I visited the hobby brand today. It sells upgrade parts for radio-controlled cars and small robots under its own label, and wants a high-torque digital servo of standard size made for it, 50,000 a year. Its returns are mostly stripped gears and burnt motors.

**Ratings for the box**
- 30 kg cm stall torque, quoted at 8.4 V; 180 degrees of travel; 6 to 8.4 V from a two-cell lithium pack.
- 60 degrees in 0.2 s at 7.4 V, unloaded. Free play at the horn under 0.6 degrees.
- It holds 4 kg on a 25 mm arm steadily, in still air at 30 °C.
- It survives stalls of 2 s, when a wheel jams.

**Fit**
- Frame opening 40.5 x 20.5 mm, with four screws at 48.5 x 10 mm. The same outline applies above the frame, except for mounting ears up to 60 mm over all.
- At most 20 mm above the mounting plane, shaft included, and 30 mm below it. Under the frame, 8 mm are free beyond the lead end.
- Horns have the 25-tooth, 5.9 mm spline and an M3 x 6 screw.
- JR plug; pulses of 500 to 2,500 microseconds.
- No more than 70 g.

**Use**
- Dry dust and grit. No water resistance is claimed.
- The lead takes a 20 N pull.
- A dealer must be able to change stripped gears with a screwdriver.
- The brand's black and red must both show.

**Money and maker**
The brand wants to pay 10 dollars ex works, with 60,000 dollars for all tooling. The contract maker's trade is small geared drives. It assembles by hand at benches and has no automated line.

## Design

**What the ratings ask of the gears**

30 kg cm is 2.94 N m. Steady work is 4 kg at 25 mm, 0.98 N m, a third of stall. 60 degrees in 0.2 s is 50 rpm.

At 10 dollars the motor has to be a brushed iron-core type, not a coreless or brushless one. A can 17 mm across and 20 long gives 15 mN m in stall at 7.4 V and 15,750 rpm. At 8.4 V, with about 0.1 ohm in the lead, fuse and bridge, it draws about 4.2 A and gives about 16 mN m. With four meshes at 90 percent each, 65 percent reaches the output. Torque then needs at least 2.94 / (0.016 x 0.65) = 283 to 1, and speed allows at most 15,750 / 50 = 315 to 1. I choose 286.

**Why four meshes**

Three meshes would save a gear. A 20.5 mm outline, less 1.2 mm walls and running room, takes wheels of about 17.5 mm. That is 33 teeth at module 0.5 against an 11-tooth pinion, and 56 at module 0.3 against 8. Even with 8-tooth pinions in both fast meshes, the most is 7 x 7 x 3 = 147 to 1.

The four meshes are 8:48, 11:50, 10:36 and 11:32, with modules of 0.3, 0.3, 0.4 and 0.5. The output is at X = -10 from the case's middle, a centre pin at 1, an end pin at 10.2 and the motor at 9.25. Gears 1 and 3 share the centre pin. Gear 2 is a bell that covers a tower over the motor pinion, so the end pin can stand almost above the motor's shaft.

**The last mesh and the steel**

In stall the output wheel sees 2.94 / 0.00819 = 359 N along its pitch circle. Over 4 mm width and module 0.5 that is 180 MPa, before the tooth's form factor multiplies it. The compound gears and the output gear are therefore case-hardening steel, 16MnCr5. Of the gears, only the motor pinion is brass.

The pinions are shifted outward, which leaves rims of 0.44, 0.73 and 1.37 mm round their 2 mm pins. Each is a separate turned piece pressed into its wheel, so both can be hobbed right through.

**Pins and bearings**

The centre pin spans 10.65 mm between bushes. In stall the upper bush takes about 310 N. The pin's bending moment is 310 x 5.05 - 140 x 3.6 = 1,060 N mm, with the radial tooth forces 1,120, or 1,430 MPa over a 2 mm section, and about 480 MPa at working load. Bought hardened needle rollers, which yield near 1,800 MPa, carry that, though not for endless stalls. Pressed straight into nylon, so thin a pin would load it to 310 / (2 x 1.4) = 111 MPa. A brass bush 7 mm across lowers the pressure to 310 / (7 x 1.4) = 32 MPa.

The output runs in two ball bearings of 6 x 10 mm. The upper, 3 mm wide and rubber sealed, is pressed into the cover. The lower, 2.5 mm wide, sits in a recess under the output wheel, round a hollow boss of the deck. This puts it close to the tooth load without adding height, and lets the potentiometer's shaft rise through its middle. The tooth force of 391 N puts 391 x 6.6 / 8.95 = 288 N on the lower bearing. A 25 mm arm can add 58 N.

**A metal middle between nylon covers**

An all-nylon case would be cheapest, but the motor makes 1.4² x 1.9 = 3.7 W at working load and nylon would keep that in. An all-aluminium case conducts well, but would roughly double about 10 g of covers and deck and break the mass limit. So only the middle is metal.

It is 6063-T6, sawn from an extrusion, bored for the motor and anodised red. A die casting would need a dearer tool and draft along 19 mm, and the motor's seat would still be bored. The seat is 17.2 mm for a 17 mm can, and heat-conducting silicone adhesive fills the 0.1 mm gap.

The gear cover, bottom cover and gear deck are black PA6-GF30 from two-plate moulds. Plain moulds do not hold gear centres within 0.02 mm, and precision ones would strain the tooling money. The seats in cover and deck are moulded small and milled to size.

Below the mounting plane the depth adds up from 3.5 of deck, 20 of motor, 1.3 of solder tabs, 0.4 of room and 1.4 of floor: 26.6 mm.

**Knowing the angle, and stopping**

A magnetic encoder would outlast a potentiometer but costs more. A 13 mm potentiometer hangs under the deck, and its sprung blade enters a socket in the output gear. Its 220 degrees cover the 200 between stops. A lug on the output gear meets shoulders in the cover 10 degrees past each end of travel. A full stall there presses the nylon to about 90 MPa (490 N on 2.3 x 2.3 mm), so the stop is for faults only.

**Lead, board and dust**

The board lies beside the motor's rear, between a step in the middle case and the bottom cover's lip. It is drawn bare, and is to carry the controller, an H-bridge, a 5 A fuse and a thermistor tied to the can. Two wires go to the motor and three to the potentiometer, with slack to lift the board out. The three-wire lead is bonded into a TPU strain relief, trapped in a notch of the bottom cover. The JR contacts stand 5 A at peak against 4.2 A in stall.

Silicone frames at both case joints are squeezed by 20 and 25 percent. O-rings seal the four screws.

**Putting it together, and opening it**

Motor, potentiometer and lower bush go on the deck, which drops into the middle case with the adhesive. Then come the pins, gear 1, gear 2, the output gear with the potentiometer at mid-travel, gear 3, grease, the upper seal and the cover. The board is soldered and seated, the bottom cover follows, and four 2 x 30 screws from below hold the stack. Pressing closes each pinion's bore slightly, so the bores are lapped at the bench. That is labour the price has to carry.

For a gear change the four screws come out, the cover lifts off and the steel gears lift out.

**Check against the brief**

- **Frame and room:** met in size. The case is 40 x 20 mm, the ears 54.5 with holes at 48.5 x 10, with 17.9 mm above the plane and 26.6 below, and the strain relief takes 5.5 mm of the 8 free. That end has to go in first, with the case tilted. The opening allows √(40.5² - 40²) = 6.3 mm of tilt. The 7.3 mm below the relief's top, less a 1 mm bevel, use that up before the frame's thickness counts, so the relief has to sit lower, or the brand be asked for a notch in the frame.
- **Horn and plug:** met: 25 teeth on 5.9 mm, M3 thread 6 mm deep, JR plug.
- **Mass:** about 70 g estimated against 70, without the board's parts: motor 19, gears 16, nylon 11, middle 9, lead 4, screws 4, the rest 7. The wheels or the middle have to lose weight; to be weighed.
- **Stall torque:** 0.016 x 286 x 0.65 = 2.97 N m at 8.4 V, a margin of 1 percent on an assumed efficiency; to be tested. At 7.4 V it is about 2.6 N m, at 6 V 2.1. A shortfall needs a stronger motor.
- **Speed:** 0.18 s from the motor's rated speed; to be tested with gear friction.
- **Travel and pulses:** the gears and stops allow 180 degrees; the controller's program is still to be written.
- **Free play:** 0.45 degrees at nominal sizes. At the tolerance limits, 0.02 mm on the last centres adds 0.12 and 0.017 mm on gear 3's bore 0.17, which makes 0.74, a miss: both have to be narrowed.
- **Steady load:** the lower bearing, with a static rating of about 220 N, keeps a factor of 1.9. At a constant 1.4 A a long hold at 30 °C would fail: I estimate the can 50 K above the air, at 80 °C, and the controller is to ease off from 70 °C. Once the arm stands still, the program, still to be written, is therefore to lower the current to what the load alone needs: 0.98 / 286 = 3.4 mN m, or 0.9 A. That makes 0.9² x 1.9 = 1.5 W and about 20 K, which puts the can at 30 + 20 = 50 °C; to be tested.
- **Stall for 2 s:** to be tested. The lower output bearing sees up to 346 N and the upper 279 N, against about 220. That leaves static factors of 220 / 346 = 0.64 and 220 / 279 = 0.79, where handbooks allow 0.5 for a bearing that turns slowly and need not run quietly. Repeated stalls will mark their races, and the rotor's momentum adds a blow as a wheel jams, so the free play is to be measured again after a series of jams. The blow's force on teeth and centre pin has to be worked out before release, as has the windings' temperature after 4.2² x 1.9 x 2 = 67 J. The controller is to cut back after 2 s.
- **Dust and lead pull:** to be tested.
- **Gear change:** met for all but the motor pinion, if spare gears come ready pressed, the output gear with its lower bearing. The bonded motor is not replaceable, and the screws' threads in nylon wear with each opening. For a worn motor pinion the spares list has the middle case with deck, motor, board and lead as one soldered part, at a good part of a servo's price. A dealer changes it with the same screwdriver; the brand has still to agree to stock it.
- **Colours:** met by the red middle and black covers.
- **Price and tooling:** not costed. The brushed motor, potentiometer, extruded middle and plain moulds serve them; moulds, milling, lapping and hand assembly still need quotes.

design.py (build123d, millimetres) builds the pieces and their assembly, and ends with product, the parts list, where each made piece names the folder of its shop programs. Its other words: bodies: what moves as one, the first standing still; joins: how the copies of a body hold; joints: a tree, each at 0 in the pose drawn; couples: gears, screws, belts and cables; cables: drawn only; order: each copy with the way it comes from, and how far; show: about six seconds of the product at work; part_of: the larger machine; yearly: how many are made in a year; spec: the ratings, loads, sizes and flows of such a product; drives: what moves each axis; tools: tool points with their payload; tolerances: datums, sizes and fits that matter, by piece. Part 1 of 2:

FILE: design.py
"""Standard-size digital servo: 30 kg cm, 6 to 8.4 V, 180 degrees, metal gears."""

import functools
import math
from typing import NamedTuple

from build123d import *


# The servo's own frame: X along the case from the cable end, Z toward the spline,
# origin in the middle of the mounting plane (the underside of the ears).

# ---- Case
CASE_L, CASE_W = 40, 20
COVER_H, MIDDLE_H, BASE_H = 13.8, 19.3, 7.3
COVER_CORNER, MIDDLE_CORNER = 0.9, 1.2
WALL, FLOOR_T, DRAFT = 1.2, 1.4, 0.5
BASE_Z = -MIDDLE_H - BASE_H
SCREW_X, SCREW_Y = 17.6, 7.6
SCREW_HEAD_D, SCREW_HEAD_H = 3.8, 1.3
SCREW_D, SCREW_L, SCREW_HOLE, SCREW_PILOT, POST_R = 2, 30, 2.3, 1.7, 1.9
LEAD_IN = 0.3  # chamfer on whatever enters a fit
ROOT_R = 0.4  # where a moulded wall meets its floor


# ---- Gear train: four meshes, 286 to 1
class Gear(NamedTuple):
    teeth: int
    module: float
    shift: float
    addendum: float = 1.0
    thinning: float = 0.02  # off each tooth, for backlash
    pressure_angle: float = 20

    @property
    def pitch_d(self):
        return self.module * self.teeth

    @property
    def root_d(self):
        return self.module * (self.teeth - 2.5 + 2 * self.shift)

    @property
    def tip_d(self):
        return round(self.module * (self.teeth + 2 * self.addendum + 2 * self.shift), 2)


# The pinions are shifted out, which keeps a rim round their bores, and their tips are shortened.
# With its bores' play every mesh runs free at centres 0.03 short, and keeps a contact ratio of 1.1 at centres 0.06 long.
# Thinning and the bores' play give 0.45 degrees of backlash at the output
MOTOR_PINION, WHEEL_1, FIRST_CENTRES = Gear(8, 0.3, 0.5, 0.87), Gear(48, 0.3, -1, 0.95, 0.04), 8.25
PINION_1, WHEEL_2 = Gear(11, 0.3, 0.6, 0.92), Gear(50, 0.3, -0.43, thinning=0.03)
PINION_2, WHEEL_3, MIDDLE_CENTRES = Gear(10, 0.4, 0.6, 0.9, 0.015), Gear(36, 0.4, -0.6, thinning=0.01), 9.2
PINION_3, OUTPUT_WHEEL, LAST_CENTRES = Gear(11, 0.5, 0.5, 0.95, 0.01), Gear(32, 0.5, 0.04, 0.96, 0.01), 11  # 360 N in stall

OUTPUT_X = -10
CENTRE_X = OUTPUT_X + LAST_CENTRES
END_X = CENTRE_X + MIDDLE_CENTRES
MOTOR_X = CENTRE_X + FIRST_CENTRES

# The gears float only on their pinions' ends; wheels that overlap lie further apart than any two gears can shift
END_FLOAT, WHEEL_GAP = 0.05, 0.4  # at each pinion's end, and between the wheels
WHEEL_1_W, WHEEL_2_W, WHEEL_3_W, OUTPUT_W = 1.2, 1.4, 2.5, 4
# Pinions: the teeth are turned down at one end to a soft splined stub that is pressed through the hard wheel.
# Only its tips grip, lightly, and its flanks carry the torque; the press closes the bore by about 0.01, which is lapped out
STUB_PROUD, STUB_GRIP = 0.15, 0.015
STUB_1_D, STUB_2_D, STUB_3_D = 3.6, 4.4, 5.7
EDGE = 0.1  # broken edges of small turned pieces
PIN_D, CENTRE_PIN_L, END_PIN_L, PIN_END_PLAY, PIN_CHAMFER = 2, 14.3, 9.8, 0.15, 0.2  # loose needle rollers
FAST_BORE, CLOSE_BORE = PIN_D + 0.03, PIN_D + 0.01  # of gear 1, and of gears 2 and 3, whose play adds to the backlash
# The centre pin's two bushes spread 300 N into the nylon, the end pin's 110 N; all are knurled
CENTRE_SEAT, END_SEAT, BUSH_GRIP, BUSH_L, DECK_BUSH_Z = 7, 4, 0.04, 1.9, -2.7
BELL_D, BELL_BORE, BELL_H, BELL_WEB = 9.4, 7.4, 5.7, 1.5  # wheel 2 covers the end pin's tower

# The stack, from the deck's bush up: undersides of the wheels, and lengths of the pinions
WHEEL_1_Z = DECK_BUSH_Z + BUSH_L + END_FLOAT + STUB_PROUD
WHEEL_2_Z = WHEEL_1_Z + WHEEL_1_W + WHEEL_GAP
OUTPUT_Z = WHEEL_2_Z + WHEEL_2_W + WHEEL_GAP
WHEEL_3_Z = OUTPUT_Z + OUTPUT_W + WHEEL_GAP - END_FLOAT
COVER_BUSH_Z = WHEEL_3_Z + WHEEL_3_W + STUB_PROUD + END_FLOAT
PINION_1_W = WHEEL_2_W + 2 * WHEEL_GAP - END_FLOAT
PINION_2_W = COVER_BUSH_Z - END_FLOAT - WHEEL_2_Z - BELL_H
PINION_3_W = WHEEL_3_Z - OUTPUT_Z
CENTRE_PIN_Z = DECK_BUSH_Z
END_PIN_Z = COVER_BUSH_Z + BUSH_L - PIN_END_PLAY - END_PIN_L

# ---- Output gear
SPLINE_TEETH, SPLINE_D, SPLINE_ROOT_D, SPLINE_LAND = 25, 5.9, 5.3, 0.15  # 25T servo horn spline
SPLINE_TOP, SPLINE_L, SPLINE_CHAMFER = 17.9, 4.2, 0.3
NECK_D, NECK_W = 5.2, 0.5  # the spline runs out into a groove inside the cover
HORN_SCREW_D, HORN_THREAD_L, HORN_HOLE_L = 3, 6, 8  # M3 x 6 horn screw
UPPER_BEARING, UPPER_BEARING_Z = (6, 10, 3), 9.9  # MR106, sealed: bore, outside, width
LOWER_BEARING, LOWER_BEARING_Z = (6, 10, 2.5), 1.2  # MR106, open
BEARING_PLAY = 0.12  # the output's end float, drawn under the lower bearing
# The outer rings are pressed into the cover and the gear; the inner rings slide on
POCKET_D, RECESS_D = UPPER_BEARING[1] - 0.02, LOWER_BEARING[1] - 0.01
JOURNAL_D, BOSS_D = UPPER_BEARING[0] - 0.005, LOWER_BEARING[0] - 0.01
HUB_D, SKIRT_D, RECESS_RELIEF_D, RECESS_RELIEF = 6.7, 12, 9, 0.2
SOCKET_W, SOCKET_L, SOCKET_DEPTH = 1.7, 4.2, 1.8  # takes the potentiometer's blade
LUG_R, LUG_W, LUG_H, LUG_BLEND, LUG_FOOT_R = 7.3, 3, 2.8, 3.1, 0.5  # the end stop, cut from the solid
TRAVEL, OVERTRAVEL = 180, 10

# ---- Gear cover
EAVES_Z, RIDGE_Z, RIDGE_FROM, RIDGE_TO, RIDGE_BLEND = 9.3, 12.4, -13.5, -0.5, 30
BLOCK_RISE, BLOCK_INSET, BLOCK_END_W = 0.3, 0.6, 16.4
BLOCK_TAPER_X, BLOCK_TOP_END, BLOCK_FOOT_END = -3, 16.5, 18.6
PAD_Z, PAD_FROM, TONGUE_R, LABEL_RIM, LABEL_DEPTH = 12.95, 3, 2.8, 0.7, 0.15
DIMPLE_X, DIMPLE_D, DIMPLE_DEPTH = 7, 3, 0.3
CONE_TOP_D, CONE_ANGLE, CONE_H, SHAFT_HOLE = 11.5, 39, 3.8, 6.3
EAR_SPAN, EAR_W, EAR_T, EAR_CORNER = 54.5, 18.4, 2.9, 2.2
EAR_HOLE, EAR_SLOT, EAR_PITCH_X, EAR_PITCH_Y = 4.3, 2.2, 48.5, 10  # standard servo mount, 48.5 x 10
ROOF_EDGE_R, KNEE_BLEND, BLOCK_EDGE_R, CONE_EDGE_R, EAR_EDGE_R = 0.35, 3, 0.2, 0.5, 0.3
RIB_T, RIB_H, RIB_FLAT, RIB_NOSE_H, RIB_L = 1.3, 5, 1.6, 3.6, 6.4
BEARING_BOSS_D, SEAT_BOSS_WALL, BOSS_WEB, SHOULDER_D, PILOT_DEPTH = 12.4, 1.2, 4, 9, 7.6
STOP_Z, STOP_RIB_T, STOP_BUTTRESS_X, STOP_BUTTRESS_L, STOP_INNER_Y, STOP_OUTER_Y = 7.2, 0.8, 2, 4.5, 3.9, 7.4

# ---- Inside of the middle case
SLEEVE_WALL, CHANNEL_R, CHANNEL_MOUTH = 1.5, 2.2, 1.6
MOTOR_SEAT, MOTOR_SEAT_RAW, SEAT_WALL, SEAT_END_X, SEAT_MOUTH = 17.2, 16.7, 1.1, 15, 11
PROFILE_R = 0.4
DECK_H, RIM_GAP = 3.5, 0.05  # the deck's corners stand proud of the rim, so that the cover always clamps them
SLEEVE_L = MIDDLE_H - RIM_GAP
REBATE_L, REBATE_W, REBATE_R, REBATE_DEPTH = 37.6, 17.6, 1.6, DECK_H - RIM_GAP
SEAL_W, SEAL_H, SEAL_BEAD_R, SEAL_RECESS_W, SEAL_RECESS_DEPTH = 0.55, 1, 0.25, 0.75, 0.75  # against dust and lost grease; the servo isn't waterproof
SEAL_RECESS_R = REBATE_W / 2 + SEAL_RECESS_W - SCREW_Y
SPIGOT_PLAY, LIP_T = 0.05, 0.9

# ---- Gear deck
DECK_Z, DECK_T, DECK_LIP_H, DECK_LIP_T = -DECK_H, 1.5, 0.8, 0.8
DECK_TOP = DECK_Z + DECK_T
TOWER_D, TOWER_FLAT, PINION_ROOM_D, PINION_ROOM_Z = 6.8, 1.9, 3.6, 1
TOWER_TOP = WHEEL_2_Z + BELL_H - BELL_WEB - STUB_PROUD - END_FLOAT
MOTOR_PILOT_D, MOTOR_PILOT_DEPTH = 4.01, 1
PEDESTAL_D, PEDESTAL_TOP, SEAT_SHOULDER_D, DECK_RIB_T, RIB_BLEND = 7.4, 0.8, 6.9, 1.5, 3
CORNER_FACE_R = POST_R + LEAD_IN + EDGE
POT_POCKET_H, POT_SCREW_R, POT_SCREW_ANGLE, POT_SCREW_L, POT_SCREW_HEAD_D = 3, 8.3, 40, 5, 5
SPOT_FACE_D, SPOT_FACE = 3.6, 0.2  # under the motor screws' heads
GATE_POST_D = 2.6  # takes the mould's gate, whose stub would foul the rebate anywhere on the rim

# ---- Motor
MOTOR_D, MOTOR_L, MOTOR_SHAFT_D, MOTOR_SHAFT_L = 17, 20, 1.2, 4.3
MOTOR_NOSE_D, MOTOR_NOSE_H, MOTOR_TAIL_D, MOTOR_TAIL_H = 4, 0.8, 5, 0.7
MOTOR_SCREW_D, MOTOR_SCREW_L, MOTOR_SCREW_Y, MOTOR_SCREW_HOLE, MOTOR_THREAD_L = 1.6, 3, 5.5, 1.8, 2.5
ARMATURE_D, ARMATURE_L, AIR_GAP = 11.8, 11, 0.3
TAB_Y, TAB_H = 5.5, 1.3
MOTOR_PINION_W, MOTOR_PINION_BORE, KNURL_D = 3, MOTOR_SHAFT_D, MOTOR_SHAFT_D + 0.06  # the shaft's knurl is drawn plain, over its crests

# ---- Potentiometer
POT_D, POT_H, POT_COLLAR_D, POT_COLLAR_H, POT_SHAFT_D = 13, 5, 4.6, 2, 3
POT_TAB_W, POT_TAB_R, POT_LUG_PITCH, POT_LUG_H, POT_PLAY = 6, 8, 2, 1.2, 0.1
POT_LUG_X = 1 - POT_TAB_R
POT_BOSS_Z = DECK_Z - POT_H + POT_PLAY  # the screw's boss ends short, so that the head clamps the potentiometer
BLADE_T, BLADE_SLIT, BLADE_RIB_D, BLADE_GRIP, BLADE_PLAY, BLADE_LEAD = 1.6, 0.4, 0.5, 0.08, 0.3, 0.4

# ---- Bottom cover and strain relief
BASE_BEVEL, BASE_BLEND, RECESS_R, RECESS_DEPTH = 1, 0.6, 2.05, 1.3
BASE_DIMPLE_D, BASE_FIELD_X, BASE_FIELD = 2.6, 7, (6.5, 4)
BASE_LIP_H, LIP_GAP = 3.2, 8.6  # the lip is open on three sides of the motor and at the lead
MOTOR_END_ROOM = 0.5  # between the motor's can and the end wall
RELIEF_H, RELIEF_COLLAR_W, RELIEF_COLLAR_L, RELIEF_L = 3.9, 7.6, 1.4, 5.5
RELIEF_ROOT, RELIEF_TIP = (6.8, 3.6), (6, 3.3)
RELIEF_NECK_W, RELIEF_FLANGE_L = 6, 0.9
RELIEF_SQUEEZE, WIRE_GRIP = 0.4, 0.2  # the notch is smaller than the neck, and the wires' way than the wires
NOTCH_H = RELIEF_H - RELIEF_SQUEEZE
SCREW_SEAL_D, SCREW_SEAL_H, SEAL_CORD = 2.9, 0.8, 0.6  # an O-ring's seat under each screw's head
RELIEF_Z = -MIDDLE_H - RELIEF_H / 2

# ---- Control board
BOARD_L, BOARD_W, BOARD_T, BOARD_X, BOARD_PLAY = 18.7, 17.4, 1, -9.35, 0.1
BOARD_Z = -MIDDLE_H + REBATE_DEPTH - BOARD_T
LEAD_HOLE_X, INNER_HOLE_X = -2.05, 7.6
LEAD_HOLES = {"signal": (LEAD_HOLE_X, -2.8), "supply": (LEAD_HOLE_X, 0.4), "ground": (LEAD_HOLE_X, 2.6)}
MOTOR_HOLES = {"A": (INNER_HOLE_X, -TAB_Y), "B": (INNER_HOLE_X, TAB_Y)}
POT_HOLES = {"top": (INNER_HOLE_X, -POT_LUG_PITCH), "wiper": (INNER_HOLE_X, 0), "ground": (INNER_HOLE_X, POT_LUG_PITCH)}
POWER_HOLE_D, SIGNAL_HOLE_D = 1, 0.7

# ---- Lead, plug and tie
WIRE_D = 1.4
MOTOR_WIRE_D, POT_WIRE_D = 1, 0.8
LOOP_R, LOOP_FROM, LOOP_TO, LOOP_Z = 2.5, -5.7, -8.6, -11.8  # the potentiometer wires' slack
PLUG_L, PLUG_W, PLUG_T, PLUG_PITCH = 14.2, 7.6, 2.6, 2.54  # JR servo plug, for 0.64 square pins
PLUG_GRIP_L, PLUG_GRIP_STEP, PLUG_CAVITY, CONTACT_L = 4.8, 0.2, 1.8, 11.5
TIE_W, TIE_T, TIE_HEAD = 1.8, 0.8, (3.3, 3.2, 3)
HANK_AT, HANK_HEADING, HANK_ROLL = (3.8, -43.3, 4.6), 38, 8
PLUG_AT, PLUG_TURN = (-10.9, -0.4, 4.5), (8, 27, -7)  # the plug's rear face, in the hank's frame
# The lead's middle wire, folded five deep: along, across and up in the hank's frame, and the flat lead's twist
FOLDS = [
    (17.5, 3.2, 2.9, 48), (9.5, 2.4, 1, 20), (0, 0, 0, 0), (-14, -1.6, 1, -5), (-23.5, -2.5, 2.8, -10), (-26.4, -3.4, 0.4, -15),
    (-23.5, -4, -1.9, -8), (-14, -2.6, -1.8, -5), (0, 0, -1.4, 0), (14, 0.7, -1.6, 0), (24, 1, -1.8, 0), (27.2, 0.6, 1.2, 0),
    (23.5, -0.2, 4.2, 0), (14, -0.6, 3.2, 0), (0, 0, 1.4, 0), (-14, 0, 2.4, 0), (-24.5, 0.2, 4.3, -10), (-28.2, -1.1, 0.6, -15),
    (-24.5, -3.2, -3.4, -8), (-14, -2.3, -3.2, -5), (0, 0, -2.8, 0), (14, 0.6, -3, 0), (24.5, 1, -3.2, 0), (28.8, 0.1, 1.2, 0),
    (24, -0.6, 5.6, 0), (14, -0.9, 4.6, 0), (0, 0, 2.8, 0),
]

UP = (Align.CENTER, Align.CENTER, Align.MIN)
DOWN = (Align.CENTER, Align.CENTER, Align.MAX)
FLIP = Rot(X=180)
SCREWS = [(sx * SCREW_X, sy * SCREW_Y) for sx in (-1, 1) for sy in (-1, 1)]
POT_SCREW_AT = (OUTPUT_X + POT_SCREW_R * math.cos(math.radians(POT_SCREW_ANGLE)), POT_SCREW_R * math.sin(math.radians(POT_SCREW_ANGLE)))
GATE_POST_AT = (POT_SCREW_AT[0], -POT_SCREW_AT[1])


def level(z):
    return Plane.XY.offset(z)


def turned(*points):
    """A half section in the XZ plane from (diameter, z) points."""
    with BuildSketch(Plane.XZ) as section:
        Polygon(*[(d / 2, z) for d, z in points], align=None)
    return section.sketch


def tapered(plan, z_from, z_to, angle=DRAFT):
    """A plan extruded from one level to another, its walls leaning in by the draft (out, if negative)."""
    with BuildPart() as part:
        with BuildSketch(level(z_from)):
            add(plan)
        extrude(amount=z_to - z_from)
        walls = part.faces().filter_by(lambda face: abs(face.normal_at().Z) < 0.01)
        draft(walls, Plane((0, 0, z_from), z_dir=(0, 0, z_to - z_from)), angle)
    return part.part


def disc(d, x=0.0, y=0.0):
    with BuildSketch() as plan:
        with Locations((x, y)):
            Circle(d / 2)
    return plan.sketch


def blind_seat(d, depth):
    """A blind hole from z = 0 up, with a lead-in at its mouth."""
    with BuildPart() as part:
        revolve(turned((0, 0), (d + 2 * LEAD_IN, 0), (d, LEAD_IN), (d, depth), (0, depth)), Axis.Z)
    return part.part


def corners(radius, reach=4):
    """The four corners of the case, each out from a round of this radius about its screw."""
    with BuildSketch() as plan:
        with GridLocations(2 * SCREW_X + reach, 2 * SCREW_Y + reach, 2, 2):
            RectangleRounded(reach + 2 * radius, reach + 2 * radius, radius)
    return plan.sketch


def spigot(inset=0.0):
    """What enters a rebate of the middle case, notched round the screws; with an inset, the inside of its lip."""
    with BuildSketch() as plan:
        Rectangle(REBATE_L - 2 * (SPIGOT_PLAY + inset), REBATE_W - 2 * (SPIGOT_PLAY + inset))
        add(corners(SCREW_HOLE / 2 + SPIGOT_PLAY + inset), mode=Mode.SUBTRACT)
    return plan.sketch


# ---------------------------------------------------------------- gears
@functools.cache
def tooth_gaps(gear):
    """All gaps of an involute spur gear that has a tooth on +X."""
    angle = math.radians(gear.pressure_angle)
    base_r, root_r, out_r = gear.pitch_d / 2 * math.cos(angle), gear.root_d / 2, gear.tip_d / 2 + 0.1 * gear.module
    half_tooth = (math.pi / 2 + 2 * gear.shift * math.tan(angle) - gear.thinning / gear.module) / gear.teeth

    def flank_point(r):
        roll = math.acos(min(base_r / r, 1))
        half_gap = math.pi / gear.teeth - half_tooth - (math.tan(angle) - angle) + (math.tan(roll) - roll)
        return r * math.cos(half_gap), r * math.sin(half_gap)

    first_r = max(base_r, root_r)
    flank = [flank_point(first_r + (out_r - first_r) * (k / 4) ** 1.5) for k in range(5)]
    if first_r - root_r <= 0.02:
        flank[0] = flank_point(root_r)
    else:
        flank.insert(0, flank_point(root_r))
    other = [(x, -y) for x, y in flank]
    with BuildSketch() as gap:
        with BuildLine():
            for side in (flank, other):
                Spline(*side[-5:])
                if len(side) > 5:
                    Line(side[0], side[1])
            ThreePointArc(flank[0], (root_r, 0), other[0])
            ThreePointArc(flank[-1], (out_r, 0), other[-1])
        make_face()
    with BuildSketch() as gaps:
        with PolarLocations(0, gear.teeth, start_angle=180 / gear.teeth):
            add(gap.sketch)
    return gaps.sketch


def stub_pilot(pinion):
    """The drilled hole that a wheel's spline is broached from."""
    return math.ceil(pinion.root_d * 10 + 1.2) / 10


def stub_hole(pinion, stub_d):
    """A wheel's splined hole: a little tighter than the pinion's stub on its tips, size for size on its flanks, clear of its roots."""
    with BuildSketch() as hole:
        Circle((stub_d - STUB_GRIP) / 2)
        add(tooth_gaps(pinion), mode=Mode.SUBTRACT)
        Circle(stub_pilot(pinion) / 2)
    return hole.sketch


def pinion_outline(gear, width, stub_d, seat):
    """(diameter, z) of a pinion's blank, from the end of its stub; the wheel's face meets the step at z = 0."""
    end = -seat - STUB_PROUD
    return [(stub_d - 2 * EDGE, end), (stub_d, end + LEAD_IN), (stub_d, 0), (gear.tip_d, 0), (gear.tip_d, width - EDGE), (gear.tip_d - 2 * EDGE, width)]


def pinion(gear, width, stub_d, seat, bore):
    outline = pinion_outline(gear, width, stub_d, seat)
    end, mouth = outline[0][1], bore + 2 * EDGE
    with BuildPart() as part:
        revolve(turned((bore, end + EDGE), (mouth, end), *outline, (mouth, width), (bore, width - EDGE)), Axis.Z)
        extrude(tooth_gaps(gear), amount=width + seat, both=True, mode=Mode.SUBTRACT)
    return part.part


def disc_outline(gear, width):
    """(diameter, z) of a wheel's rim."""
    return [(gear.tip_d - 2 * EDGE, 0), (gear.tip_d, EDGE), (gear.tip_d, width - EDGE), (gear.tip_d - 2 * EDGE, width)]


def make_pinion_1():
    return pinion(PINION_1, PINION_1_W, STUB_1_D, WHEEL_1_W, FAST_BORE)


def make_pinion_2():
    return pinion(PINION_2, PINION_2_W, STUB_2_D, BELL_WEB, CLOSE_BORE)


def make_pinion_3():
    return pinion(PINION_3, PINION_3_W, STUB_3_D, WHEEL_3_W, CLOSE_BORE)


def make_wheel_1():
    with BuildPart() as part:
        with BuildSketch():
            Circle(WHEEL_1.tip_d / 2)
            add(tooth_gaps(WHEEL_1), mode=Mode.SUBTRACT)
            add(stub_hole(PINION_1, STUB_1_D), mode=Mode.SUBTRACT)
        extrude(amount=WHEEL_1_W)
    return part.part


def make_wheel_3():
    with BuildPart() as part:
        revolve(turned((0, 0), *disc_outline(WHEEL_3, WHEEL_3_W), (0, WHEEL_3_W)), Axis.Z)
        extrude(tooth_gaps(WHEEL_3), amount=WHEEL_3_W, mode=Mode.SUBTRACT)
        extrude(stub_hole(PINION_3, STUB_3_D), amount=WHEEL_3_W, mode=Mode.SUBTRACT)
    return part.part


BELL_OUTLINE = [*disc_outline(WHEEL_2, WHEEL_2_W), (BELL_D, WHEEL_2_W), (BELL_D, BELL_H - LEAD_IN), (BELL_D - 2 * LEAD_IN, BELL_H)]


def make_wheel_2():
    web_z = BELL_H - BELL_WEB
    with BuildPart() as part:
        revolve(turned((0, web_z), (BELL_BORE, web_z), (BELL_BORE, EDGE), (BELL_BORE + 2 * EDGE, 0), *BELL_OUTLINE, (0, BELL_H)), Axis.Z)
        extrude(tooth_gaps(WHEEL_2), amount=WHEEL_2_W, mode=Mode.SUBTRACT)
        extrude(stub_hole(PINION_2, STUB_2_D), amount=BELL_H, mode=Mode.SUBTRACT)
    return part.part


def make_motor_pinion():
    with BuildPart() as part:
        revolve(turned((MOTOR_PINION_BORE, 0), *disc_outline(MOTOR_PINION, MOTOR_PINION_W), (MOTOR_PINION_BORE, MOTOR_PINION_W)), Axis.Z)
        extrude(tooth_gaps(MOTOR_PINION), amount=MOTOR_PINION_W, mode=Mode.SUBTRACT)
    return part.part


# The output gear's levels, from the underside of its wheel
JOURNAL_Z = UPPER_BEARING_Z - OUTPUT_Z
OUTPUT_L = SPLINE_TOP - OUTPUT_Z
SPLINE_Z = OUTPUT_L - SPLINE_L
NECK_Z = SPLINE_Z - NECK_W
SKIRT_Z = LOWER_BEARING_Z - OUTPUT_Z
RECESS_Z = SKIRT_Z + LOWER_BEARING[2]
SOCKET_Z = RECESS_Z + RECESS_RELIEF


def drill_point(d):
    return d / 2 / math.tan(math.radians(70))


def spline_section():
    """Serrations with a small land at tip and root, one tooth on +X."""
    points = []
    for k in range(2 * SPLINE_TEETH):
        radius = (SPLINE_ROOT_D if k % 2 else SPLINE_D) / 2
        for side in (-1, 1):
            angle = k * math.pi / SPLINE_TEETH + side * SPLINE_LAND / 2 / radius
            points.append((radius * math.cos(angle), radius * math.sin(angle)))
    with BuildSketch() as section:
        Polygon(*points, align=None)
    return section.sketch


def stop_lug():
    """The lug lies on the side whose teeth never mesh, and is blended into hub and wheel."""
    with BuildPart() as part:
        with BuildSketch(level(OUTPUT_W)) as plan:
            Circle(HUB_D / 2)
            Rectangle(2 * LUG_R, LUG_W, align=(Align.MAX, Align.CENTER))
            fillet(plan.vertices().filter_by_position(Axis.X, -HUB_D / 2, 0), LUG_BLEND)
        extrude(amount=LUG_H)
        with Locations((0, 0, OUTPUT_W)):
            Cylinder(3 * LUG_R, LUG_FOOT_R, align=DOWN)
            fillet(part.edges().filter_by(lambda edge: abs((edge @ 0.5).Z - OUTPUT_W) < 0.001 and (edge @ 0.5).length < 2 * LUG_R), LUG_FOOT_R)
            Cylinder(LUG_R, 2 * LUG_H, mode=Mode.INTERSECT)
    return part.part


def make_output_gear():
    core_d, hole_z = HORN_SCREW_D - 0.5, OUTPUT_L - HORN_HOLE_L
    with BuildPart() as part:
        revolve(turned(
            # lower bearing's recess, and the skirt round it
            (0, SOCKET_Z), (RECESS_RELIEF_D, SOCKET_Z), (RECESS_RELIEF_D, RECESS_Z), (RECESS_D, RECESS_Z), (RECESS_D, SKIRT_Z + LEAD_IN),
            (RECESS_D + 2 * LEAD_IN, SKIRT_Z), (SKIRT_D, SKIRT_Z), (SKIRT_D, 0),
            # wheel, hub, journal and spline
            *disc_outline(OUTPUT_WHEEL, OUTPUT_W), (HUB_D, OUTPUT_W), (HUB_D, JOURNAL_Z), (JOURNAL_D, JOURNAL_Z), (JOURNAL_D, NECK_Z),
            (NECK_D, NECK_Z), (NECK_D, SPLINE_Z), (JOURNAL_D, SPLINE_Z), (JOURNAL_D, OUTPUT_L - SPLINE_CHAMFER), (JOURNAL_D - 2 * SPLINE_CHAMFER - EDGE, OUTPUT_L),
            (0, OUTPUT_L)), Axis.Z)
        extrude(tooth_gaps(OUTPUT_WHEEL), amount=OUTPUT_W, mode=Mode.SUBTRACT)
        add(stop_lug())
        with BuildSketch(level(SPLINE_Z)):
            Circle(JOURNAL_D)
            add(spline_section(), mode=Mode.SUBTRACT)
        extrude(amount=SPLINE_L, mode=Mode.SUBTRACT)
        # horn screw's hole
        revolve(turned((0, OUTPUT_L), (HORN_SCREW_D + 2 * EDGE, OUTPUT_L), (HORN_SCREW_D, OUTPUT_L - EDGE), (HORN_SCREW_D, OUTPUT_L - HORN_THREAD_L),
                       (core_d, OUTPUT_L - HORN_THREAD_L), (core_d, hole_z), (0, hole_z - drill_point(core_d))), Axis.Z, mode=Mode.SUBTRACT)
        # the potentiometer's socket, with its lead-in
        with BuildSketch(level(SOCKET_Z)):
            SlotOverall(SOCKET_L, SOCKET_W)
        extrude(amount=SOCKET_DEPTH, mode=Mode.SUBTRACT)
        chamfer(part.edges().filter_by(lambda edge: abs((edge @ 0.5).Z - SOCKET_Z) < 0.001 and (edge @ 0.5).length < SOCKET_L), LEAD_IN)
    return part.part


def bush_outline(seat):
    """(diameter, z) of a bush; its seat has the lead-in."""
    d = seat + BUSH_GRIP
    return [(d - 2 * EDGE, 0), (d, EDGE), (d, BUSH_L - EDGE), (d - 2 * EDGE, BUSH_L)]


def bush(seat):
    mouth = PIN_D + 2 * PIN_CHAMFER
    with BuildPart() as part:
        revolve(turned((PIN_D, PIN_CHAMFER), (mouth, 0), *bush_outline(seat), (mouth, BUSH_L), (PIN_D, BUSH_L - PIN_CHAMFER)), Axis.Z)
    return part.part


def make_pin_bush():
    return bush(CENTRE_SEAT)


def make_end_bush():
    return bush(END_SEAT)


# ---------------------------------------------------------------- case
def top_rim(part):
    """The edges round all faces that look up."""
    edges = part.faces().filter_by(lambda face: face.normal_at().Z > 0.3).edges()
    return [edge for edge in edges if sum(edge.is_same(other) for other in edges) == 1]


def roof(lift):
    """All that lies under the gear cover's roof line, lifted by so much."""
    end = CASE_L / 2
    with BuildPart() as part:
        with BuildSketch(Plane.XZ) as side:
            Polygon((-end, -1), (end, -1), (end, EAVES_Z + lift), (RIDGE_TO, RIDGE_Z + lift), (RIDGE_FROM, RIDGE_Z + lift), (-end, EAVES_Z + lift), align=None)
            fillet(side.vertices().filter_by_position(Axis.X, RIDGE_TO - 1, RIDGE_TO + 1), RIDGE_BLEND)
            fillet(side.vertices().filter_by_position(Axis.X, RIDGE_FROM - 1, RIDGE_FROM + 1), KNEE_BLEND)
        extrude(amount=CASE_W, both=True)
    return part.part


def block_plan(inset):
    front, side, end = -CASE_L / 2 + BLOCK_INSET + inset, CASE_W / 2 - BLOCK_INSET - inset, BLOCK_END_W / 2 - inset
    with BuildSketch() as plan:
        Polygon((front, -side), (BLOCK_TAPER_X, -side), (BLOCK_FOOT_END, -end), (BLOCK_FOOT_END, end), (BLOCK_TAPER_X, side), (front, side), align=None)
    return plan.sketch


def gear_block():
    """The raised block on the roof, with its pad, its tongue and its slope at the motor end."""
    end, top = CASE_L / 2, RIDGE_Z + BLOCK_RISE
    with BuildPart() as part:
        with BuildSketch(Plane.XZ):
            Polygon((-end, EAVES_Z - 1), (BLOCK_FOOT_END, EAVES_Z - 1), (BLOCK_FOOT_END, EAVES_Z), (BLOCK_TOP_END, PAD_Z), (PAD_FROM, PAD_Z),
                    (PAD_FROM, top), (RIDGE_FROM, top), (-end, EAVES_Z + BLOCK_RISE), align=None)
        extrude(amount=CASE_W, both=True)
        add(tapered(block_plan(0), EAVES_Z - 1, COVER_H, 2 * DRAFT), mode=Mode.INTERSECT)
        fillet(part.edges().filter_by(lambda edge: edge.center().Z > EAVES_Z and abs(edge.center().Y) > 1 and abs((edge % 0).X) > 0.3), BLOCK_EDGE_R)
        with Locations((PAD_FROM, 0, PAD_Z)):
            Cylinder(TONGUE_R, 1, align=DOWN)
        with BuildSketch(level(PAD_Z)):
            add(block_plan(LABEL_RIM))
            with Locations(((PAD_FROM + BLOCK_TOP_END) / 2, 0)):
                Rectangle(BLOCK_TOP_END - PAD_FROM - 2 * LABEL_RIM, CASE_W, mode=Mode.INTERSECT)
        extrude(amount=-LABEL_DEPTH, mode=Mode.SUBTRACT)
        with Locations((DIMPLE_X, 0, PAD_Z - LABEL_DEPTH)):
            Cone(DIMPLE_D / 2 - DIMPLE_DEPTH, DIMPLE_D / 2, DIMPLE_DEPTH, align=DOWN, mode=Mode.SUBTRACT)
    return part.part


def gear_room():
    """The inside of the gear cover, less its bosses."""
    inside_top, block_w = PAD_Z - LABEL_DEPTH - WALL - EDGE, BLOCK_END_W - 2 * WALL + 1
    with BuildPart() as part:
        with BuildSketch(mode=Mode.PRIVATE) as mouth:
            Rectangle(CASE_L - 2 * WALL, CASE_W - 2 * WALL)
            add(corners(POST_R), mode=Mode.SUBTRACT)
        add(tapered(mouth.sketch, 0, COVER_H))
        add(roof(-WALL), mode=Mode.INTERSECT)
        fillet(top_rim(part), ROOT_R)
        with BuildSketch(mode=Mode.PRIVATE) as under_block:
            with Locations(((CENTRE_X + BLOCK_TOP_END - WALL) / 2, 0)):
                Rectangle(BLOCK_TOP_END - WALL - CENTRE_X, block_w)
        add(tapered(under_block.sketch, EAVES_Z - 2, inside_top, 2 * DRAFT))
        add(tapered(disc(2 * (LUG_R + LEAD_IN), OUTPUT_X), STOP_Z, UPPER_BEARING_Z))  # the stop lug's track
        add(tapered(disc(BEARING_BOSS_D, OUTPUT_X), UPPER_BEARING_Z, COVER_H, -2 * DRAFT), mode=Mode.SUBTRACT)
        # the bushes' bosses, tied to each other and to the bearing's by a web
        with BuildSketch(mode=Mode.PRIVATE) as bosses:
            add(disc(CENTRE_SEAT + 2 * SEAT_BOSS_WALL, CENTRE_X))
            add(disc(END_SEAT + 2 * SEAT_BOSS_WALL, END_X))
            with Locations((OUTPUT_X, 0)):
                Rectangle(END_X - OUTPUT_X, BOSS_WEB, align=(Align.MIN, Align.CENTER))
        add(tapered(bosses.sketch, COVER_BUSH_Z + EDGE, COVER_H, -2 * DRAFT), mode=Mode.SUBTRACT)
    return part.part


def stop_shoulder(side):
    """A buttress that meets the stop lug flat on, a little past one end of travel, tied to the side wall by two thin ribs."""
    middle, wall = OUTPUT_X + STOP_BUTTRESS_X + STOP_BUTTRESS_L / 2, (CASE_W - WALL) / 2
    with BuildSketch() as plan:
        with Locations((middle, side * STOP_OUTER_Y / 2)):
            Rectangle(STOP_BUTTRESS_L, STOP_OUTER_Y)
        with Locations((middle + STOP_RIB_T / 2, side * wall / 2)):
            with GridLocations(STOP_BUTTRESS_L / 2, 0, 2, 1):
                Rectangle(STOP_RIB_T, wall)
        # room for the lug, for the upper bearing on its way in, and for wheel 3
        with Locations((OUTPUT_X, 0)):
            Rectangle(CASE_W, LUG_W, rotation=side * (180 - TRAVEL / 2 - OVERTRAVEL), mode=Mode.SUBTRACT)
            Circle(UPPER_BEARING[1] / 2 + EDGE, mode=Mode.SUBTRACT)
        with Locations((CENTRE_X, 0)):
            Circle(WHEEL_3.tip_d / 2 + 0.5, mode=Mode.SUBTRACT)
        Rectangle(CASE_L, 2 * STOP_INNER_Y, mode=Mode.SUBTRACT)
    return tapered(plan.sketch, STOP_Z, RIDGE_Z - WALL / 2, -DRAFT)


def make_gear_cover():
    with BuildPart() as part:
        with BuildSketch(mode=Mode.PRIVATE) as plan:
            RectangleRounded(CASE_L, CASE_W, COVER_CORNER)
        add(tapered(plan.sketch, 0, COVER_H))
        add(roof(0), mode=Mode.INTERSECT)
        fillet(top_rim(part), ROOF_EDGE_R)
        add(gear_block())
        with Locations((OUTPUT_X, 0, COVER_H)):
            Cone(CONE_TOP_D / 2 + CONE_H * math.tan(math.radians(CONE_ANGLE)), CONE_TOP_D / 2, CONE_H, align=DOWN)
        fillet(part.edges().group_by(Axis.Z)[-1], CONE_EDGE_R)
        # ears: two holes each, open to the tip, and a rib between them
        with BuildSketch(mode=Mode.PRIVATE) as ears:
            RectangleRounded(EAR_SPAN, EAR_W, EAR_CORNER)
            with GridLocations(EAR_PITCH_X, EAR_PITCH_Y, 2, 2):
                Circle(EAR_HOLE / 2, mode=Mode.SUBTRACT)
            with GridLocations(EAR_SPAN, EAR_PITCH_Y, 2, 2):
                Rectangle(EAR_SPAN - EAR_PITCH_X, EAR_SLOT, mode=Mode.SUBTRACT)
        with BuildPart(mode=Mode.PRIVATE) as plate:
            add(tapered(ears.sketch, 0, EAR_T, 2 * DRAFT))
            fillet(top_rim(plate), EAR_EDGE_R)
        add(plate.part)
        with BuildSketch(Plane.XZ):
            root = CASE_L / 2
            Polygon((root - 0.5, EAR_T - 1), (root + RIB_L, EAR_T - 1), (root + RIB_L, EAR_T), (root + RIB_L - 0.4, RIB_NOSE_H), (root + RIB_FLAT, RIB_H), (root - 0.5, RIB_H), align=None)
            mirror(about=Plane.YZ)
        extrude(amount=RIB_T / 2, both=True)
        add(gear_room(), mode=Mode.SUBTRACT)
        # bearing pocket with its lead-in, a relief over the inner ring, and the spline's hole
        with Locations((OUTPUT_X, 0)):
            add(bearing_pocket(), mode=Mode.SUBTRACT)
        for side in (-1, 1):
            add(stop_shoulder(side))
        for x, seat in ((CENTRE_X, CENTRE_SEAT), (END_X, END_SEAT)):
            with Locations((x, 0, COVER_BUSH_Z + EDGE)):
                add(blind_seat(seat, BUSH_L - EDGE), mode=Mode.SUBTRACT)
        with Locations(*SCREWS):
            add(blind_seat(SCREW_PILOT, PILOT_DEPTH), mode=Mode.SUBTRACT)
    return part.part


def bearing_pocket():
    d, mouth, top = POCKET_D, UPPER_BEARING_Z, UPPER_BEARING_Z + UPPER_BEARING[2]
    with BuildPart() as part:
        revolve(turned((0, mouth - 1), (d, mouth - 1), (d + 2 * LEAD_IN, mouth), (d, mouth + LEAD_IN), (d, top), (SHOULDER_D, top), (SHOULDER_D, top + EDGE),
                       (SHAFT_HOLE, top + EDGE), (SHAFT_HOLE, COVER_H), (0, COVER_H)), Axis.Z)
    return part.part


def is_corner(edges, vertex):
    """Whether the outline turns sharply at this vertex."""
    ways = [edge % end for edge in edges for end in (0, 1) if (edge @ end - Vector(vertex)).length < 0.001]
    return abs(ways[0].dot(ways[1])) < 0.99


def middle_profile():
    """The extruded section: a board chamber, a round motor seat that opens into an end chamber, four screw channels."""
    with BuildSketch() as rooms:
        Rectangle(CASE_L - 2 * SLEEVE_WALL, CASE_W - 2 * SLEEVE_WALL)
        with Locations((MOTOR_X, 0)):
            Circle(MOTOR_SEAT / 2 + SEAT_WALL, mode=Mode.SUBTRACT)
        with Locations(((MOTOR_X + CASE_L / 2) / 2, 0)):
            Rectangle(CASE_L / 2 - MOTOR_X, CASE_W, mode=Mode.SUBTRACT)
        add(corners(CHANNEL_R), mode=Mode.SUBTRACT)
        with Locations(((SEAT_END_X + CASE_L / 2 - SLEEVE_WALL) / 2, 0)):
            Rectangle(CASE_L / 2 - SLEEVE_WALL - SEAT_END_X, SEAT_MOUTH)
        with Locations((MOTOR_X, 0)):
            Circle(MOTOR_SEAT_RAW / 2)
        for x, y in SCREWS:
            with Locations((x, y)):
                Circle(SCREW_HOLE / 2)
            with Locations(Location((x, y), math.degrees(math.atan2(-y / SCREW_Y, -x / SCREW_X)))):
                Rectangle(2 * CHANNEL_R, CHANNEL_MOUTH, align=(Align.MIN, Align.CENTER))
        fillet([vertex for vertex in rooms.vertices() if is_corner(rooms.edges(), vertex)], PROFILE_R)
    with BuildSketch() as section:
        RectangleRounded(CASE_L, CASE_W, MIDDLE_CORNER)
        add(rooms.sketch, mode=Mode.SUBTRACT)
    return section.sketch


def make_middle_case():
    """Both ends are alike, so it fits either way up."""
    with BuildPart() as part:
        extrude(middle_profile(), amount=SLEEVE_L / 2, both=True)
        with Locations((MOTOR_X, 0)):
            Cylinder(MOTOR_SEAT / 2, SLEEVE_L, mode=Mode.SUBTRACT)
        for end in (Plane.XY.offset(SLEEVE_L / 2), (-Plane.XY).offset(SLEEVE_L / 2)):
            with BuildSketch(end):
                RectangleRounded(REBATE_L, REBATE_W, REBATE_R)
            extrude(amount=-REBATE_DEPTH, mode=Mode.SUBTRACT)
            with BuildSketch(end):
                RectangleRounded(REBATE_L + 2 * SEAL_RECESS_W, REBATE_W + 2 * SEAL_RECESS_W, SEAL_RECESS_R)
            extrude(amount=-SEAL_RECESS_DEPTH, mode=Mode.SUBTRACT)
    return part.part


def make_gear_deck():
    pocket_d = POT_D + POT_PLAY
    with BuildPart() as part:
        # a tray, whose lip enters the gear cover between its corner bosses
        add(tapered(spigot(), DECK_Z + LEAD_IN, DECK_LIP_H))
        chamfer(part.edges().group_by(Axis.Z)[-1], LEAD_IN)
        add(tapered(spigot(), DECK_Z + LEAD_IN, DECK_Z, 30))
        add(tapered(spigot(DECK_LIP_T), DECK_TOP, DECK_LIP_H, -DRAFT), mode=Mode.SUBTRACT)
        fillet(part.edges().filter_by_position(Axis.Z, DECK_TOP - 0.01, DECK_TOP + 0.01), ROOT_R)
        extrude(corners(CORNER_FACE_R), amount=DECK_LIP_H, mode=Mode.SUBTRACT)
        # the lower bearing's boss, on a pedestal that three ribs stay
        with BuildSketch(mode=Mode.PRIVATE) as pedestal:
            Circle(PEDESTAL_D / 2)
            Rectangle(DECK_RIB_T, REBATE_W - LIP_T)
            Rectangle(REBATE_L / 2 + OUTPUT_X - LIP_T / 2, DECK_RIB_T, align=(Align.MAX, Align.CENTER))
            fillet([vertex for vertex in pedestal.vertices() if Vector(vertex).length < PEDESTAL_D / 2 + EDGE and is_corner(pedestal.edges(), vertex)], RIB_BLEND)
        with Locations((OUTPUT_X, 0)):
            add(tapered(pedestal.sketch, DECK_TOP, PEDESTAL_TOP))
            add(bearing_boss())
        # the boss for the centre pin's bush
        add(tapered(disc(CENTRE_SEAT + 2 * SEAT_BOSS_WALL, CENTRE_X), DECK_TOP, DECK_BUSH_Z + BUSH_L - EDGE, 2 * DRAFT))
        with Locations(Pos(CENTRE_X, 0, DECK_BUSH_Z + BUSH_L - EDGE) * FLIP):
            add(blind_seat(CENTRE_SEAT, BUSH_L - EDGE), mode=Mode.SUBTRACT)
        # the end pin's tower over the motor pinion, flat on the side where wheel 1 drops past
        with BuildSketch(mode=Mode.PRIVATE) as tower:
            with Locations((END_X, 0)):
                Circle(TOWER_D / 2)
            with Locations((END_X - TOWER_FLAT, 0)):
                Rectangle(TOWER_D, TOWER_D, align=(Align.MAX, Align.CENTER), mode=Mode.SUBTRACT)
        add(tapered(tower.sketch, DECK_TOP, TOWER_TOP, 2 * DRAFT))
        with Locations(Pos(END_X, 0, TOWER_TOP) * FLIP):
            add(blind_seat(PIN_D, TOWER_TOP - END_PIN_Z), mode=Mode.SUBTRACT)
        with Locations((MOTOR_X, 0, DECK_Z)):
            Cylinder(PINION_ROOM_D / 2, PINION_ROOM_Z - DECK_Z, align=UP, mode=Mode.SUBTRACT)
            add(blind_seat(MOTOR_PILOT_D, MOTOR_PILOT_DEPTH), mode=Mode.SUBTRACT)
            with GridLocations(0, 2 * MOTOR_SCREW_Y, 1, 2):
                Cylinder(MOTOR_SCREW_HOLE / 2, DECK_T, align=UP, mode=Mode.SUBTRACT)
        with Locations((MOTOR_X, -MOTOR_SCREW_Y, DECK_TOP), (MOTOR_X, MOTOR_SCREW_Y, DECK_TOP)):
            Cylinder(SPOT_FACE_D / 2, SPOT_FACE, align=DOWN, mode=Mode.SUBTRACT)
        # underneath: the potentiometer's pocket, open for its tab, its screw's boss and the gate's post
        with BuildSketch(mode=Mode.PRIVATE) as ring:
            with Locations((OUTPUT_X, 0)):
                Circle(pocket_d / 2 + LIP_T + EDGE)
                Rectangle(POT_D, POT_TAB_W + POT_PLAY, align=(Align.MAX, Align.CENTER), mode=Mode.SUBTRACT)
        add(tapered(ring.sketch, DECK_Z, DECK_Z - POT_POCKET_H))
        add(tapered(disc(2 * (POST_R + EDGE), *POT_SCREW_AT), DECK_Z, POT_BOSS_Z))
        add(tapered(disc(GATE_POST_D, *GATE_POST_AT), DECK_Z, POT_BOSS_Z))
        add(tapered(disc(pocket_d, OUTPUT_X), DECK_Z, DECK_Z - POT_H, -DRAFT), mode=Mode.SUBTRACT)
        with Locations((*POT_SCREW_AT, DECK_Z - POT_H)):
            Cylinder(SCREW_PILOT / 2, POT_SCREW_L + 0.5, align=UP, mode=Mode.SUBTRACT)
        with Locations((OUTPUT_X, 0)):
            add(pot_shaft_way(), mode=Mode.SUBTRACT)
    return part.part


def bearing_boss():
    bore, width = BOSS_D, LOWER_BEARING[2]
    shoulder, top = LOWER_BEARING_Z - BEARING_PLAY, LOWER_BEARING_Z + width - BEARING_PLAY
    with BuildPart() as part:
        revolve(turned((0, PEDESTAL_TOP), (SEAT_SHOULDER_D, PEDESTAL_TOP), (SEAT_SHOULDER_D, shoulder), (bore, shoulder),
                       (bore, top - LEAD_IN), (bore - LEAD_IN, top), (0, top)), Axis.Z)
    return part.part


def pot_shaft_way():
    collar, shaft, top = POT_COLLAR_D + POT_PLAY, POT_SHAFT_D + 2 * POT_PLAY, LOWER_BEARING_Z + LOWER_BEARING[2] - BEARING_PLAY
    collar_top = DECK_Z + POT_COLLAR_H + LEAD_IN
    with BuildPart() as part:
        revolve(turned((0, DECK_Z), (collar + EDGE, DECK_Z), (collar, collar_top), (shaft + EDGE, collar_top + 0.7), (shaft, top), (0, top)), Axis.Z)
    return part.part


def base_room():
    """The inside of the bottom cover, from its floor up."""
    inside_l, inside_w = CASE_L - 2 * WALL - 2 * SPIGOT_PLAY, CASE_W - 2 * WALL - 2 * SPIGOT_PLAY
    with BuildPart() as part:
        with BuildSketch(mode=Mode.PRIVATE) as mouth:
            add(spigot(LIP_T))
            with Locations((MOTOR_X, 0)):
                Rectangle(LIP_GAP, inside_w + EDGE)
                Rectangle(MOTOR_D + 2 * MOTOR_END_ROOM, LIP_GAP)
            Rectangle(inside_l / 2 + EDGE / 2, LIP_GAP, align=(Align.MAX, Align.CENTER))
        add(tapered(mouth.sketch, BASE_H + BASE_LIP_H, FLOOR_T))
        fillet(part.edges().group_by(Axis.Z)[0], ROOT_R)
        extrude(corners(RECESS_R + WALL), amount=RECESS_DEPTH + WALL, mode=Mode.SUBTRACT)
    return part.part


def relief_notch():
    with BuildSketch() as plan:
        with Locations((-CASE_L / 2, 0)):
            Rectangle(4 * WALL, RELIEF_NECK_W - RELIEF_SQUEEZE)
    return tapered(plan.sketch, BASE_H - NOTCH_H, BASE_H, -DRAFT)


def make_bottom_cover():
    with BuildPart() as part:
        with BuildSketch(mode=Mode.PRIVATE) as plan:
            RectangleRounded(CASE_L, CASE_W, MIDDLE_CORNER)
        add(tapered(plan.sketch, BASE_H, 0))
        chamfer(part.edges().group_by(Axis.Z)[0], BASE_BEVEL)
        fillet(part.edges().filter_by_position(Axis.Z, BASE_BEVEL - EDGE, BASE_BEVEL + EDGE), BASE_BLEND)
        extrude(corners(RECESS_R), amount=RECESS_DEPTH, mode=Mode.SUBTRACT)
        # underneath: a dimple in the middle, and a shallow field beside it
        Cone(BASE_DIMPLE_D / 2, BASE_DIMPLE_D / 2 - DIMPLE_DEPTH, DIMPLE_DEPTH, align=UP, mode=Mode.SUBTRACT)
        with Locations((BASE_FIELD_X, 0)):
            Box(*BASE_FIELD, LABEL_DEPTH, align=UP, mode=Mode.SUBTRACT)
        # the lip enters the middle case, and is stepped down where the board lies on it
        add(tapered(spigot(), BASE_H, BASE_H + BASE_LIP_H))
        chamfer(part.edges().group_by(Axis.Z)[-1], LEAD_IN)
        with Locations((BOARD_X, 0, BOARD_Z - BASE_Z - 2 * BOARD_PLAY)):
            Box(BOARD_L + 2 * BOARD_PLAY, CASE_W, BASE_LIP_H, align=UP, mode=Mode.SUBTRACT)
        with Locations((MOTOR_X, 0, BASE_H)):
            Box(LIP_GAP, CASE_W, BASE_LIP_H, align=UP, mode=Mode.SUBTRACT)
        with Locations((-CASE_L / 2, 0, BASE_H), (CASE_L / 2, 0, BASE_H)):
            Box(4 * WALL, LIP_GAP, BASE_LIP_H, align=UP, mode=Mode.SUBTRACT)
        add(base_room(), mode=Mode.SUBTRACT)
        # the strain relief's notch, and the screws' holes with their seals' seats
        add(relief_notch(), mode=Mode.SUBTRACT)
        with Locations(*SCREWS):
            Cylinder(SCREW_HOLE / 2, BASE_H, align=UP, mode=Mode.SUBTRACT)
            Cylinder(SCREW_SEAL_D / 2, RECESS_DEPTH + SCREW_SEAL_H, align=UP, mode=Mode.SUBTRACT)
    return part.part


def wire_way():
    """The section of the lead's way through the strain relief: a lobe for each wire."""
    with BuildSketch() as section:
        with GridLocations(WIRE_D, 0, 3, 1):
            Circle((WIRE_D - WIRE_GRIP) / 2)
        Rectangle(2 * WIRE_D, WIRE_D / 2)
    return section.sketch


def make_strain_relief():
    """Origin on the outer face of the case's wall."""
    inward = (Align.MIN, Align.CENTER, Align.CENTER)
    with BuildPart() as part:
        with BuildSketch(Plane.YZ.offset(-RELIEF_COLLAR_L)):
            RectangleRounded(*RELIEF_ROOT, 0.5)
        with BuildSketch(Plane.YZ.offset(-RELIEF_L)):
            RectangleRounded(*RELIEF_TIP, 0.5)
        loft()
        with BuildSketch(Plane.YZ):
            RectangleRounded(RELIEF_COLLAR_W, RELIEF_H, 0.5)
        extrude(amount=-RELIEF_COLLAR_L)
        Box(WALL, RELIEF_NECK_W, RELIEF_H, align=inward)
        with BuildSketch(Plane.YZ.offset(WALL)):
            RectangleRounded(RELIEF_COLLAR_W, RELIEF_H, 0.5)
        extrude(amount=RELIEF_FLANGE_L)
        with BuildSketch(Plane.YZ):
            add(wire_way())
        extrude(amount=RELIEF_L, both=True, mode=Mode.SUBTRACT)
    return part.part


def seal_plan(inset=0.0):
    """The middle line of a joint seal: straight along the spigot, and round the outside of each screw."""
    length, width = REBATE_L + SEAL_W - 2 * inset, REBATE_W + SEAL_W - 2 * inset
    with BuildSketch() as plan:
        RectangleRounded(length, width, width / 2 - SCREW_Y)
    return plan.sketch

def make_joint_seal():
    """A frame moulded to its recess, so that its corners keep clear of the screws by themselves."""
    with BuildPart() as part:
        with BuildSketch():
            add(seal_plan(-SEAL_W / 2))
            add(seal_plan(SEAL_W / 2), mode=Mode.SUBTRACT)
        extrude(amount=SEAL_H / 2, both=True)
        fillet(part.edges().filter_by(Plane.XY), SEAL_BEAD_R)
    return part.part


def board_outline():
    with BuildSketch() as plan:
        RectangleRounded(BOARD_L, BOARD_W, 0.5)
        with Locations((-BOARD_X, 0)):
            add(corners(SCREW_HOLE / 2 + BOARD_PLAY), mode=Mode.SUBTRACT)
    return plan.sketch


def make_control_board():
    with BuildPart() as part:
        extrude(board_outline(), amount=BOARD_T)
        with Locations(*LEAD_HOLES.values(), *MOTOR_HOLES.values()):
            Cylinder(POWER_HOLE_D / 2, BOARD_T, align=UP, mode=Mode.SUBTRACT)
        with Locations(*POT_HOLES.values()):
            Cylinder(SIGNAL_HOLE_D / 2, BOARD_T, align=UP, mode=Mode.SUBTRACT)
    return part.part


# ---------------------------------------------------------------- bought parts
def make_motor_can():
    """Can, magnets and end bell; origin on the front face."""
    bore, hole, plate, bell = ARMATURE_D + 2 * AIR_GAP, MOTOR_SHAFT_D + 0.04, 2, 1.5
    with BuildPart() as part:
        revolve(turned((hole, MOTOR_NOSE_H), (MOTOR_NOSE_D - LEAD_IN, MOTOR_NOSE_H), (MOTOR_NOSE_D, MOTOR_NOSE_H - LEAD_IN), (MOTOR_NOSE_D, 0),
                       (MOTOR_D - 1, 0), (MOTOR_D, -0.5), (MOTOR_D, 0.5 - MOTOR_L), (MOTOR_D - 1, -MOTOR_L), (MOTOR_TAIL_D, -MOTOR_L),
                       (MOTOR_TAIL_D, -MOTOR_L - MOTOR_TAIL_H), (hole, -MOTOR_L - MOTOR_TAIL_H), (hole, bell - MOTOR_L), (bore, bell - MOTOR_L),
                       (bore, -plate), (hole, -plate)), Axis.Z)
        with GridLocations(0, 2 * MOTOR_SCREW_Y, 1, 2):
            Cylinder(MOTOR_SCREW_D / 2, MOTOR_THREAD_L, align=DOWN, mode=Mode.SUBTRACT)
        with Locations((0, -TAB_Y, -MOTOR_L), (0, TAB_Y, -MOTOR_L)):
            Box(0.3, 1.5, TAB_H, align=DOWN)
    return part.part


def make_motor_rotor():
    """Shaft with its knurled end, three-pole armature and commutator."""
    front = -3
    with BuildPart() as part:
        with Locations((0, 0, front)):
            Cylinder(ARMATURE_D / 2, ARMATURE_L, align=DOWN)
            with PolarLocations(ARMATURE_D / 2, 3):
                Box(4, 1.2, ARMATURE_L, align=DOWN, mode=Mode.SUBTRACT)
            Cylinder(1.5, 0.9, align=UP)
            Cylinder(1.75, MOTOR_L - 4.6, align=DOWN)
        with Locations((0, 0, MOTOR_SHAFT_L)):
            Cylinder(MOTOR_SHAFT_D / 2, MOTOR_SHAFT_L + MOTOR_L + 0.5, align=DOWN)
            Cylinder(KNURL_D / 2, MOTOR_PINION_W, align=DOWN)
        chamfer(part.edges().group_by(Axis.Z)[-1], EDGE)
    return part.part


def make_potentiometer():
    """Body with its collar, tab and three lugs; origin on its upper face."""
    with BuildPart() as part:
        with BuildSketch():
            Circle(POT_D / 2)
            Rectangle(POT_TAB_R, POT_TAB_W, align=(Align.MAX, Align.CENTER))
        extrude(amount=-POT_H)
        Cylinder(POT_COLLAR_D / 2, POT_COLLAR_H, align=UP)
        with Locations((POT_LUG_X, 0, -POT_H)):
            with GridLocations(0, POT_LUG_PITCH, 1, 3):
                Box(0.3, 1, POT_LUG_H, align=DOWN)
        with Locations((0, 0, POT_COLLAR_H)):
            Cylinder(POT_SHAFT_D / 2 + 0.02, POT_COLLAR_H + POT_H - 1, align=DOWN, mode=Mode.SUBTRACT)
    return part.part


def make_potentiometer_shaft():
    """Its blade is slit, ribbed and pointed, and springs into the output gear's socket without play."""
    blade_z = OUTPUT_Z + SOCKET_Z - DECK_Z - BLADE_PLAY
    with BuildPart() as part:
        with Locations((0, 0, 1.05 - POT_H)):
            Cylinder(POT_SHAFT_D / 2, blade_z + SOCKET_DEPTH + POT_H - 1.05, align=UP)
        with Locations((0, 0, blade_z)):
            with GridLocations(0, BLADE_T + 1, 1, 2):
                Box(POT_SHAFT_D, 1, SOCKET_DEPTH, align=UP, mode=Mode.SUBTRACT)
            with GridLocations(BLADE_T, SOCKET_W - BLADE_RIB_D + BLADE_GRIP, 2, 2):
                Cylinder(BLADE_RIB_D / 2, SOCKET_DEPTH, align=UP)
            Box(POT_SHAFT_D, BLADE_SLIT, 2 * SOCKET_DEPTH, mode=Mode.SUBTRACT)
        with BuildSketch(Plane.YZ):
            tip, land = blade_z + SOCKET_DEPTH, (SOCKET_W + BLADE_GRIP) / 2 - BLADE_LEAD
            Polygon((land, tip), (land + 1, tip - 1), (land + 1, tip), align=None)
            mirror(about=Plane.YZ)
        extrude(amount=POT_SHAFT_D, both=True, mode=Mode.SUBTRACT)
    return part.part


def bearing_ring(size, outer):
    """The inner ring, or the outer ring; balls, cage and seals are drawn solid with it"""
    bore, outside, width = size
    land, edge, sunk = (outside - bore) / 4, 0.15, 0.15
    with BuildPart() as part:
        if outer:
            inside, rim = bore + land + 0.1, outside - land
            revolve(turned((inside, sunk), (rim, sunk), (rim, 0), (outside - 2 * edge, 0), (outside, edge), (outside, width - edge), (outside - 2 * edge, width),
                           (rim, width), (rim, width - sunk), (inside, width - sunk)), Axis.Z)
        else:
            revolve(turned((bore, edge), (bore + 2 * edge, 0), (bore + land, 0), (bore + land, width), (bore + 2 * edge, width), (bore, width - edge)), Axis.Z)
    return part.part


def needle_roller(length):
    with BuildPart() as part:
        Cylinder(PIN_D / 2, length, align=UP)
        chamfer(part.edges().filter_by(GeomType.CIRCLE), PIN_CHAMFER)
    return part.part


def pan_screw(d, length, head_d, head_h, washer_d=0):
    """Cross-recessed pan head; origin under the head, shank toward -Z."""
    with BuildPart() as part:
        with BuildSketch(Plane.XZ):
            with BuildLine():
                Polyline((0.25 * head_d, head_h), (0, head_h), (0, -length), (0.38 * d, -length), (d / 2, 0.12 * d - length), (d / 2, 0), (head_d / 2, 0), (head_d / 2, 0.45 * head_h))
                RadiusArc((head_d / 2, 0.45 * head_h), (0.25 * head_d, head_h), -0.3 * head_d)
            make_face()
        revolve(axis=Axis.Z)
        if washer_d:
            Cylinder(washer_d / 2, 0.3 * head_h, align=UP)
        with BuildSketch(Plane.XZ.offset(-0.11 * d)):
            Polygon((-0.55 * d, head_h), (-0.15 * d, 0.2 * head_h), (0.15 * d, 0.2 * head_h), (0.55 * d, head_h), align=None)
        wing = extrude(amount=0.22 * d, mode=Mode.PRIVATE)
        with PolarLocations(0, 2, angular_range=180):
            add(wing, mode=Mode.SUBTRACT)
    return part.part


def make_screw_seal():
    with BuildPart() as part:
        Torus((SCREW_D + SEAL_CORD) / 2, SEAL_CORD / 2)
    return part.part
